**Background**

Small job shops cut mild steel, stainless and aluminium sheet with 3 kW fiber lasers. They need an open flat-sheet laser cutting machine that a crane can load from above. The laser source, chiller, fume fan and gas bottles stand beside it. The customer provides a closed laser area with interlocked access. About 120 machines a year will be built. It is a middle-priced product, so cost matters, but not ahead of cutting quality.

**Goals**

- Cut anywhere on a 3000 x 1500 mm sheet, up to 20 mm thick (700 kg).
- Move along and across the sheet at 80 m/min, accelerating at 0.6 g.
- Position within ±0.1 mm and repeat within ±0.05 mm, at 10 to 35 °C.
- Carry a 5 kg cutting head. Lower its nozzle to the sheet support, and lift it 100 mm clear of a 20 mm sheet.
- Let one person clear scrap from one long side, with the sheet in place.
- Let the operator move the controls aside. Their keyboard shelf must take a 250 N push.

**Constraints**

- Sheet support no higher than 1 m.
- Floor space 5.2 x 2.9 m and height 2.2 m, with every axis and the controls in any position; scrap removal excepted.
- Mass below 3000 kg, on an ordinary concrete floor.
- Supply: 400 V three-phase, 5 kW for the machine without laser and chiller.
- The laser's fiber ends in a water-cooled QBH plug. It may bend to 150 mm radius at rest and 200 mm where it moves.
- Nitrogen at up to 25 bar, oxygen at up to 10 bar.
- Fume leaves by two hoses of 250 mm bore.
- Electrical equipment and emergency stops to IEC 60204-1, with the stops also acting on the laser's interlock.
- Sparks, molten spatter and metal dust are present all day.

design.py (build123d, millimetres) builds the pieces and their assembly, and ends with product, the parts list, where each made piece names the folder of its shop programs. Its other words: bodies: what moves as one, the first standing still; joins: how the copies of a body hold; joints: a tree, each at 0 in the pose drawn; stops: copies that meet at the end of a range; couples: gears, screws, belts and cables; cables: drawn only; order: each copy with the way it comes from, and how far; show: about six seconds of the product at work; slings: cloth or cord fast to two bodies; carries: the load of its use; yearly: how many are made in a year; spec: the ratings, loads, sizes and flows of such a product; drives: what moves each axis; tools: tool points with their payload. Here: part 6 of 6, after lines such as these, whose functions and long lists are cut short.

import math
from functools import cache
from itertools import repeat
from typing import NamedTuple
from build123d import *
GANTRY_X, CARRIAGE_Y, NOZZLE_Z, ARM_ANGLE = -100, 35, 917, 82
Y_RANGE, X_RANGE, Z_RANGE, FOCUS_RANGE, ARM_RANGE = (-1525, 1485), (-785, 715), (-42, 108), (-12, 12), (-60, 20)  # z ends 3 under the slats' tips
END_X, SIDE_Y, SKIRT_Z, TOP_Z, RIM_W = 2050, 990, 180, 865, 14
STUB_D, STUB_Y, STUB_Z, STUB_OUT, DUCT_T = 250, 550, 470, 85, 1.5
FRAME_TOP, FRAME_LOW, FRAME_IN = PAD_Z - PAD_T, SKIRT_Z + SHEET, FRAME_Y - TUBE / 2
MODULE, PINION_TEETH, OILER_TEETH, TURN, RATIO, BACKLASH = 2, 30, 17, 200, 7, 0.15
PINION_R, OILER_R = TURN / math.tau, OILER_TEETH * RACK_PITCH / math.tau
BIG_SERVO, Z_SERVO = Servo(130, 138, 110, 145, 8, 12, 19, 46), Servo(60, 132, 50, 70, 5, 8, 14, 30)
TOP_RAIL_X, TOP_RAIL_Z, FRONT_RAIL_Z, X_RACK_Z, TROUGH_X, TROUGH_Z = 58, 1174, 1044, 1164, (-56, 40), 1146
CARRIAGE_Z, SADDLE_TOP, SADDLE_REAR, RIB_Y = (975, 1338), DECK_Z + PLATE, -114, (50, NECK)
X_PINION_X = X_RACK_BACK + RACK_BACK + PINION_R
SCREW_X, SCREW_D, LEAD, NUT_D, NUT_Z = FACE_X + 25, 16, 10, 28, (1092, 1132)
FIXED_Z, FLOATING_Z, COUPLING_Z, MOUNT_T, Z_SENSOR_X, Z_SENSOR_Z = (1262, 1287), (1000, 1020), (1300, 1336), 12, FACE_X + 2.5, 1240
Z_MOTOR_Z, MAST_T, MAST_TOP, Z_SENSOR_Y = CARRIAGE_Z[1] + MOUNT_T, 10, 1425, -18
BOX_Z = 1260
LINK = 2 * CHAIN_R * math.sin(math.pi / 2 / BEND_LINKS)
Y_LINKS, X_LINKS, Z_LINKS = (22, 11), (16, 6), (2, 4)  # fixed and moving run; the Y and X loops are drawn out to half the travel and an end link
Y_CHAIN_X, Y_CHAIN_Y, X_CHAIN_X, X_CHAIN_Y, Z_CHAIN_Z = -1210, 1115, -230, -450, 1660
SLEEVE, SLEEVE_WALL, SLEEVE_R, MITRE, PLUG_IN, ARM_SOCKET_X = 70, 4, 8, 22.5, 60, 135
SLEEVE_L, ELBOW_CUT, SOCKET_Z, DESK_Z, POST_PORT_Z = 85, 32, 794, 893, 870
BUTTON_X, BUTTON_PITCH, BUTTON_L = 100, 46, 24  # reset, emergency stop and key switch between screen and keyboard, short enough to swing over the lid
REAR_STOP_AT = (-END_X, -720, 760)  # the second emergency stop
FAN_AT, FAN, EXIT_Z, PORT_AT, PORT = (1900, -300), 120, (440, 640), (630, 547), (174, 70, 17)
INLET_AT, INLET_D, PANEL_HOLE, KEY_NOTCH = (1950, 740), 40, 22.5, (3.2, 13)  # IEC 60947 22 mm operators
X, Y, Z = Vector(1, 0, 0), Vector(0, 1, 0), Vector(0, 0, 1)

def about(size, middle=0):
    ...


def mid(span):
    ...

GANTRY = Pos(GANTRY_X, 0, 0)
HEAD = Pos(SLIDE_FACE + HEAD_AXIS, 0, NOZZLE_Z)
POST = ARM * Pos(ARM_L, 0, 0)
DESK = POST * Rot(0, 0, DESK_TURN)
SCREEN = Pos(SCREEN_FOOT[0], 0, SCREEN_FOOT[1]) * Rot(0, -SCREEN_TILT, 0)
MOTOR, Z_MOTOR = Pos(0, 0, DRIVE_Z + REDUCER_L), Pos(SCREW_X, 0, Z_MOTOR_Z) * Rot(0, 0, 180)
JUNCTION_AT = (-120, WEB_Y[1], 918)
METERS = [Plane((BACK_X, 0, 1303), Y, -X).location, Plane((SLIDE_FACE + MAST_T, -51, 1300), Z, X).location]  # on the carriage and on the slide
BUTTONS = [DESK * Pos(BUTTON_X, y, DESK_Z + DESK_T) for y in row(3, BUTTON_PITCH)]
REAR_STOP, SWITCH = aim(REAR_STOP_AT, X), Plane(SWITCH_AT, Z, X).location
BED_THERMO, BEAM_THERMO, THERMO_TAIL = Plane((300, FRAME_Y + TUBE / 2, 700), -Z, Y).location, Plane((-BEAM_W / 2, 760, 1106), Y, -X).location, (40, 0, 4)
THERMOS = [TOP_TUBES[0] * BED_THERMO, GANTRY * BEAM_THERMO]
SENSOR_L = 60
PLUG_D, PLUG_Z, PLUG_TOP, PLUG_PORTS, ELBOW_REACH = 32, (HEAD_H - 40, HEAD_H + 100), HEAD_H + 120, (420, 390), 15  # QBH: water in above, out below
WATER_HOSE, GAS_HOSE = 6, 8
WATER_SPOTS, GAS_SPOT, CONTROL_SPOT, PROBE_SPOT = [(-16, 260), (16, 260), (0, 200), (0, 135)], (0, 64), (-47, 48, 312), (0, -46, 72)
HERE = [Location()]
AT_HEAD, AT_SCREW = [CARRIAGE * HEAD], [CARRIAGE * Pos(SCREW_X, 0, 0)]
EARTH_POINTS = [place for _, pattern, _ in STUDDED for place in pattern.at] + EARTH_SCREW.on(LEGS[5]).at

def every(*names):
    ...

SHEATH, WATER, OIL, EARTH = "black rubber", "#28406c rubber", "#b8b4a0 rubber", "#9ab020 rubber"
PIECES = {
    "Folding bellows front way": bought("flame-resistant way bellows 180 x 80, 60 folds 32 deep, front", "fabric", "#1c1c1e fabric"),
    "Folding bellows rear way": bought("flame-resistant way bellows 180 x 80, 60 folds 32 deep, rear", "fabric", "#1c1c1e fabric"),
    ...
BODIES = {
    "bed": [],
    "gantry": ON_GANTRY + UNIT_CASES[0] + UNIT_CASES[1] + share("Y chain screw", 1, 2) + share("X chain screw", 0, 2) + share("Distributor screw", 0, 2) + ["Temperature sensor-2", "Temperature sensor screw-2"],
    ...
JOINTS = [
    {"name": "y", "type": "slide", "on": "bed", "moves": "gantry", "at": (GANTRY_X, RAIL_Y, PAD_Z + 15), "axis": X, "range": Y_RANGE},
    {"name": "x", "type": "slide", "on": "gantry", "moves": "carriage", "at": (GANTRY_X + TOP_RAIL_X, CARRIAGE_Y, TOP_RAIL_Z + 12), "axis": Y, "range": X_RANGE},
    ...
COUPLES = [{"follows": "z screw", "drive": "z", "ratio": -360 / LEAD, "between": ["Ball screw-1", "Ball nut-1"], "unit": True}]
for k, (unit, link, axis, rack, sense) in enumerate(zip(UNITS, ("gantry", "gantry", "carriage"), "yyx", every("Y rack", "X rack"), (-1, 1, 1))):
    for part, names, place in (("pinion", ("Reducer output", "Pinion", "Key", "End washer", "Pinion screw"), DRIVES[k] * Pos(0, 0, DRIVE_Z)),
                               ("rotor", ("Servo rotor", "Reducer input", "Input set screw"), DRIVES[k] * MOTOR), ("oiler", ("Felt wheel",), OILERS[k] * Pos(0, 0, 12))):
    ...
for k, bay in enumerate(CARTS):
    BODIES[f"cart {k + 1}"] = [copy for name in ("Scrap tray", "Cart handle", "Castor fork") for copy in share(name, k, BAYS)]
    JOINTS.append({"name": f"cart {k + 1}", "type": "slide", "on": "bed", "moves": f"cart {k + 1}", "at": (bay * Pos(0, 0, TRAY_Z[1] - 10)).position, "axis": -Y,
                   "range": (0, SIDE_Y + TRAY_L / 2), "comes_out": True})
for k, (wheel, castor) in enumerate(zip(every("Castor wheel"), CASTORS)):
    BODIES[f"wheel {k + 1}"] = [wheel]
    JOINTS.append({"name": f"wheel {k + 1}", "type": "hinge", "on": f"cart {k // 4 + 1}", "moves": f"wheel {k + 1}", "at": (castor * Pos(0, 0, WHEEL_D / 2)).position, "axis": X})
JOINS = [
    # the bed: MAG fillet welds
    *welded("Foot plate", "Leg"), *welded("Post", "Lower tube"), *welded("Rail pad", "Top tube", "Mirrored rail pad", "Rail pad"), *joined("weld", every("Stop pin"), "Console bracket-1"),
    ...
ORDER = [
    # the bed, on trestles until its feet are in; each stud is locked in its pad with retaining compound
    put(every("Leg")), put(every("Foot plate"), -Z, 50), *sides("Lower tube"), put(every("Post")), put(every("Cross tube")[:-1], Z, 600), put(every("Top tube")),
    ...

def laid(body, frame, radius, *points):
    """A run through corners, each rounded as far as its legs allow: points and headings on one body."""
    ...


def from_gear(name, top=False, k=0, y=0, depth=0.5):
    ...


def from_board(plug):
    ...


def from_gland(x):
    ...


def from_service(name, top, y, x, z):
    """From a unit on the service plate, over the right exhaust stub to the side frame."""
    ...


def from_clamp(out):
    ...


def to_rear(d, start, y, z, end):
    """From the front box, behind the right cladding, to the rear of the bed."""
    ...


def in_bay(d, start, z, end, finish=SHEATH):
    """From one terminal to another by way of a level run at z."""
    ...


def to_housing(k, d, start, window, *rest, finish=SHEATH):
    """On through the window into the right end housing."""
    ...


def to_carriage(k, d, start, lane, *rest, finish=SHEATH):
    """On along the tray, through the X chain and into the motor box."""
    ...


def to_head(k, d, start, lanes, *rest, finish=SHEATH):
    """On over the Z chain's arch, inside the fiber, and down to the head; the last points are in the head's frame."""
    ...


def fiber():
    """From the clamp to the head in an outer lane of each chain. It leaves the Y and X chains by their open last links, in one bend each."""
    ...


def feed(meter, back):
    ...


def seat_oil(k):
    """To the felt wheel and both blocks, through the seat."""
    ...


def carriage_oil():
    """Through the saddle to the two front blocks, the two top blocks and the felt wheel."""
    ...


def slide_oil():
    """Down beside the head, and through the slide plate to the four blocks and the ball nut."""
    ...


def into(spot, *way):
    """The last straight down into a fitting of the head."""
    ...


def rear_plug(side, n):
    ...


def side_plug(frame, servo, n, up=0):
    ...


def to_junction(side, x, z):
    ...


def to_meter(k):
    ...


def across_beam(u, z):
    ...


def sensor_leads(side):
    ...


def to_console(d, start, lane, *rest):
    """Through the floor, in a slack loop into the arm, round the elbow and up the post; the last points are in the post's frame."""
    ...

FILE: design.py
def to_button(k, lane):
    """From the safety relay, and out of the post close under the shelf."""
    body, port = (POST.inverse() * BUTTONS[k] * Pos(0, 0, 5 - BUTTON_L)).position, POST_PORT_Z - lane[1]
    out = Vector(lane[0], -SLEEVE / 2 - 22, port)
    return to_console(5, from_gear("Safety relay", y=-12, depth=0.4 + 0.1 * k), lane, (*lane, port), out, body + (out - body).normalized() * 11)


BOX_LANE, HIGH, LOW, FIBER_R, OVER_STUB = 88, 825, 545, 150, STUB_Z + STUB_D / 2 + 8
Y_FIXED_END, Y_MOVING_END = Y_CHAIN_X + Y_LINKS[0] * LINK, Y_CHAIN_X - GANTRY_X + Y_LINKS[1] * LINK
X_FIXED_END, BOX_ENTRY, PLUG_HOSE_Y = X_CHAIN_Y + X_LINKS[0] * LINK, X_CHAIN_Y - CARRIAGE_Y + X_LINKS[1] * LINK, PLUG_D / 2 + ELBOW_REACH
SUPPLY_EARTH, BONDING, PANEL_EARTH, LID_EARTH, BED_EARTH = ([(place * Pos(0, 0, z)).position for z in (11, 40)] for place in EARTH_POINTS)
X_MOTOR = Pos(X_PINION_X, 0, X_RACK_Z) * MOTOR
SCREEN_PLUG, REAR_STOP_PLUG = POST.inverse() * DESK * SCREEN * Pos(0, 0, 25), (REAR_STOP * Pos(0, 0, -BUTTON_L)).position
BED_THERMO_END, BEAM_THERMO_END = ((place * Pos(*THERMO_TAIL)).position for place in (THERMOS[0], BEAM_THERMO))
SWITCH_POLES = [[(SWITCH * Pos(0, y, z)).position for z in (62, 105)] for y in about(10)]
DRIVE_ROW = [("Servo drive", 0), ("Servo drive", 1), ("Servo drive", 2), ("Z servo drive", 0)]
CABLES = [
    # to the head: fiber, height probe, control, cutting gas, oil, water in and out, and the jumpers from the plug and between the two cooling jackets
    fiber(),
    to_head(0, 4, from_gear("Controller", y=80), (55, -30), (14, -46, 440), (14, -46, 135), (0, PROBE_SPOT[1], 100), PROBE_SPOT),
    to_head(1, 6, from_gear("Controller", y=60, depth=0.6), (45, 14), (-40, 14, 420), (*CONTROL_SPOT[:2], 345), CONTROL_SPOT),
    to_head(2, GAS_HOSE, from_service("Gas valve set", True, 15, -1800, OVER_STUB + 30), (34, 58), *into(GAS_SPOT, (-8, 72, 380), (-8, 72, 130))),
    to_head(3, 4, from_service("Oil pump", False, 15, -1780, OVER_STUB), (24, -51), *(point - HEAD.position for point in feed(METERS[1], 25)), finish=OIL),
    to_head(20, WATER_HOSE, from_clamp(6), (14, 28), (0, PLUG_HOSE_Y, 462), (0, PLUG_HOSE_Y, PLUG_PORTS[0] + 10), finish=WATER),
    to_head(21, WATER_HOSE, from_clamp(-6), (4, 43), *into(WATER_SPOTS[2], (-40, 43, 450), (0, 49, 380)), finish=WATER),
    *({"d": WATER_HOSE, "finish": WATER, "through": laid("slide", AT_HEAD[0], 21, *run)} for run in (
        into(WATER_SPOTS[0], (0, PLUG_HOSE_Y, PLUG_PORTS[1] - 10), (0, PLUG_HOSE_Y, 345)), into(WATER_SPOTS[3], (16, 49, 270), (16, 49, 315), (59, 49, 315), (59, 49, 235)))),
    # to the carriage: cross motor and encoder, Z motor and encoder, Z sensor, oil, Z brake, and the earth that height sensing needs
    to_carriage(4, 10, from_gear("Servo drive", k=2), (-10, -20), (-100, BOX_LANE, 1404), *side_plug(X_MOTOR, BIG_SERVO, 0)),
    to_carriage(5, 7, from_gear("Servo drive", k=2, depth=0.3), (-10, 0), *side_plug(X_MOTOR, BIG_SERVO, 1)),
    to_carriage(6, 8, from_gear("Z servo drive"), (-23, -10), (-100, BOX_LANE, 1418), *side_plug(Z_MOTOR, Z_SERVO, 0)),
    to_carriage(7, 6, from_gear("Z servo drive", depth=0.3), (-23, 12), *side_plug(Z_MOTOR, Z_SERVO, 1)),
    to_carriage(8, 4, from_board("Z sensor"), (-35, 0), (-140, BOX_LANE, 1450), (-140, BOX_LANE, 1290), (45, BOX_LANE, 1290), (45, Z_SENSOR_Y, 1290), (45, Z_SENSOR_Y, Z_SENSOR_Z),
                (Z_SENSOR_X - SENSOR_L, Z_SENSOR_Y, Z_SENSOR_Z)),
    to_carriage(9, 4, from_service("Oil pump", False, 5, -1770, OVER_STUB), (-35, -24), (-148, BOX_LANE, 1430), (-148, BOX_LANE, METERS[0].position.Z), *feed(METERS[0], BOX_LANE - 23), finish=OIL),
    to_carriage(10, 5, from_gear("Safety relay", y=12, depth=0.25), (-35, 22), (-100, BOX_LANE, 1436), *side_plug(Z_MOTOR, Z_SERVO, 0, 5)),
    to_carriage(11, 4, [BONDING[0], BONDING[0] + X * 70], (-23, -24), (-120, BOX_LANE, 1430), (-120, BOX_LANE, 1300),
                (-104, mid(RIB_Y), 1285), (-104, mid(RIB_Y), BOX_Z + 5), finish=EARTH),
    # to the gantry's two ends: oil, sensors, encoder and motor
    to_housing(12, 4, from_service("Oil pump", False, -5, -1760, OVER_STUB), (-102, 984), (-102, 984, 984), *to_meter(0), finish=OIL),
    to_housing(13, 4, from_service("Oil pump", False, -15, -1750, OVER_STUB), (-102, 996), *across_beam(-104, 996), (-104, -890, 1029), (-104, -890, 950), *to_meter(1), finish=OIL),
    to_housing(14, 6, from_board("right sensors"), (-116, 986), (-120, 965, 986), *to_junction(1, 0, 10)),
    to_housing(15, 6, from_board("left sensors"), (-112, 998), *across_beam(-112, 998), (-122, -890, 1029), (-122, -945, 960), *to_junction(-1, 0, 10)),
    to_housing(16, 7, from_gear("Servo drive", depth=0.3), (-110, 1020), (-120, 985, 1020), (-140, 965, 1092), *rear_plug(1, 1)),
    to_housing(17, 7, from_gear("Servo drive", k=1, depth=0.3), (-122, 1002), *across_beam(-122, 1002), *rear_plug(-1, 1)),
    to_housing(18, 10, from_gear("Servo drive"), (-128, 1018), (-132, 990, 1018), *rear_plug(1, 0)),
    to_housing(19, 10, from_gear("Servo drive", k=1), (-129, 1000), *across_beam(-133, 1000), *rear_plug(-1, 0)),
    *sensor_leads(1), *sensor_leads(-1), *seat_oil(0), *seat_oil(1), *carriage_oil(), *slide_oil(),
    # from the beam's temperature sensor, through the beam's port to the right distributor
    {"d": 4, "finish": SHEATH, "through": laid("gantry", GANTRY, 14, BEAM_THERMO_END, (-84, 815, 1106), (-98, 835, 1094), (-98, 875, 1090), (-98, 875, 990),
                                               *((JUNCTION_AT[0] - 12, JUNCTION_AT[1] + 12, JUNCTION_AT[2] + z) for z in (42, 23)))},
    # to the console: screen, reset button, stop button and key switch
    to_console(7, from_gear("Controller", y=20), (0, -4), (0, -4, DESK_Z + 8), (SCREEN_PLUG * Pos(-34, 0, 0)).position, SCREEN_PLUG.position),
    *(to_button(k, lane) for k, lane in enumerate(((-4.7, 1), (0, 4.5), (4.7, 1)))),
    # to the rear: gas valves, the oxygen's set point, oil pump and the second stop button
    to_rear(5, from_board("gas valves"), 964, OVER_STUB, from_service("Gas valve set", True, -5, -1830, OVER_STUB)),
    to_rear(4, from_gear("Controller", y=40, depth=0.65), 971, OVER_STUB - 18, from_service("Gas valve set", True, -25, -1820, OVER_STUB)),
    to_rear(4, from_board("oil pump"), 978, OVER_STUB, from_service("Oil pump", False, 45, -1810, OVER_STUB)),
    to_rear(4, from_gear("Controller", depth=0.35), BED_THERMO_END.Y, OVER_STUB - 26, [BED_THERMO_END]),  # the bed's temperature sensor
    to_rear(5, from_gear("Safety relay", depth=0.65), 971, OVER_STUB - 8, [REAR_STOP_PLUG, *(Vector(-1730, *spot) for spot in (REAR_STOP_AT[1:], (REAR_STOP_AT[1], OVER_STUB), (FRAME_IN - 70, OVER_STUB)))]),
    # 400 V and earth
    in_bay(10, [Vector(INLET_AT[0] + 6, INLET_AT[1], SKIRT_Z + 30)], 300, SWITCH_POLES[0]),
    in_bay(10, SWITCH_POLES[1], 470, from_gear("Main breaker")),
    {"d": 4, "finish": EARTH, "through": laid("bed", HERE[0], 14, *((INLET_AT[0] - 10, INLET_AT[1], z) for z in (SKIRT_Z + 30, SUPPLY_EARTH[0].Z)), SUPPLY_EARTH[0])},
    in_bay(4, BONDING, 440, BED_EARTH, EARTH), in_bay(4, BONDING, 400, PANEL_EARTH, EARTH),
    in_bay(4, [BONDING[0], BONDING[0] + X * 110], 700, [LID_EARTH[0], LID_EARTH[0] + X * 190], EARTH),  # slack enough to lift the lid aside
    in_bay(10, from_gear("Main breaker", True), HIGH, from_gear("Line filter", True)),
    in_bay(10, from_gear("Line filter"), LOW, from_gear("Contactor")),
    in_bay(10, from_gear("Contactor", True), HIGH - 50, from_gear("Contactor", True, 1)),
    in_bay(10, from_gear("Contactor", k=1), LOW, from_gear("Servo drive", y=-22, depth=0.6)),
    *(in_bay(8, from_gear(a, True, m, 10, 0.6), HIGH - 25, from_gear(b, True, n, -10, 0.6)) for (a, m), (b, n) in zip(DRIVE_ROW, DRIVE_ROW[1:])),
    in_bay(7, from_gear("Line filter", y=22, depth=0.6), LOW - 15, from_gear("Power supply", y=-20)),
    # 24 V, the stop circuit and the bus
    in_bay(5, from_gear("Power supply", True, y=15), HIGH - 55, from_gear("Safety relay", True)),
    in_bay(5, from_gear("Power supply", True, depth=0.3), HIGH - 40, from_gear("Controller", True, y=-80)),
    in_bay(6, from_gear("Power supply"), 320, from_board("supply")),
    *(in_bay(4, from_gear("Safety relay", True, depth=0.25), HIGH - 8 * k, from_gear("Contactor", True, k, 18, 0.3)) for k in (0, 1)),
    in_bay(4, from_gear("Safety relay", True, depth=0.65), HIGH - 15, from_gear("Z servo drive", True, y=12, depth=0.45)),
    in_bay(4, from_gear("Safety relay", True, y=12), HIGH - 48, from_gear("Controller", True, y=-95)),
    in_bay(5, from_gear("Safety relay", y=-12, depth=0.25), 315, from_board("brake")),
    in_bay(5, from_gear("Controller", True, y=-50), HIGH - 20, from_gear("Z servo drive", True, y=12, depth=0.3)),
    *(in_bay(6, from_gear(a, True, m, 10, 0.3), HIGH - 35, from_gear(b, True, n, -10, 0.3)) for (a, m), (b, n) in zip(DRIVE_ROW, DRIVE_ROW[1:])),
    in_bay(8, from_gear("Controller", y=-90), 490, from_board("controller")),
    in_bay(3, [Vector(FAN_AT[0], FAN_AT[1] + FAN / 2 - 1, FRAME_LOW + 25)], 280, from_board("fan")),
    # the laser source's control and interlock
    in_bay(5, from_gland(4), 470, from_gear("Controller", y=-20)), in_bay(5, from_gland(-4), 455, from_gear("Safety relay", y=12, depth=0.65)),
]
RACK_GAIN, SCREW_GAIN = 0.95 * RATIO / PINION_R * 1000, 0.9 * math.tau / LEAD * 1000  # newtons at the axis for each N m of its motor

product = {
    "name": "Fiber laser cutting machine, 3000 x 1500",
    "yearly": 120,
    "pieces": PIECES,
    "bodies": BODIES,
    "joins": JOINS,
    "joints": JOINTS,
    "couples": COUPLES,
    "stops": [{"joint": "swivel", "at": end, "between": ["Lug pin-1", pin]} for end, pin in zip(ARM_RANGE, every("Stop pin"))],
    "drives": [
        *({"joint": axis, "by": [f"Servo case-{k + 1}", f"Servo rotor-{k + 1}"], "rated": round(5.4 * RACK_GAIN), "peak": round(14.2 * RACK_GAIN), "speed": 1333} for k, axis in enumerate("yyx")),
        {"joint": "z", "by": ["Z servo case-1", "Z servo rotor-1"], "rated": round(1.27 * SCREW_GAIN), "peak": round(3.8 * SCREW_GAIN), "speed": 500, "brake": True},
        {"joint": "focus", "by": ["Focus motor-1", "Lens cell-1"], "rated": 30, "peak": 45, "speed": 50},
    ],
    "tools": [{"on": "Nozzle-1", "at": AT_HEAD[0].position, "payload_kg": 5}],
    "slings": [*([cloth, "bed", "gantry"] for cloth in every("Folding bellows front way", "Folding bellows rear way", "Cable carrier Y")),
               *([cloth, "gantry", "carriage"] for cloth in every("Folding bellows right beam", "Folding bellows left beam", "Cable carrier X")),
               ["Cable carrier Z-1", "carriage", "slide"]],
    "cables": CABLES,
    "order": ORDER,
    "carries": [{"on": every("Slat"), "newtons": 7000}],
    "show": [
        {"move": {"y": 500, "x": 100, "z": 100}, "seconds": 0.9}, {"move": {"z": -37, "focus": -6}, "seconds": 0.5},
        {"move": {"y": 1200}, "seconds": 1}, {"move": {"x": 650}, "seconds": 0.8}, {"move": {"y": 500}, "seconds": 1}, {"move": {"x": 100}, "seconds": 0.8},
        {"move": {"z": 100, "focus": 6}, "seconds": 0.4}, {"move": {"y": 0, "x": 0, "z": 0, "focus": 0}, "seconds": 0.8},
    ],
    "spec": {"grams": 2500000,
             "volts": 400, "watts": 5000, "mates": [["Screen stand-1", "VESA 100"]], "loads": [{"on": "Keyboard shelf-1", "newtons": 250}],
             "flows": [{"of": "nitrogen", "bar": 25, "in": (AT_HEAD[0] * Pos(GAS_SPOT[0], 49, GAS_SPOT[1] + 5)).position, "out": (AT_HEAD[0] * Pos(0, 0, 6)).position, "bore": 1.5}]},
}
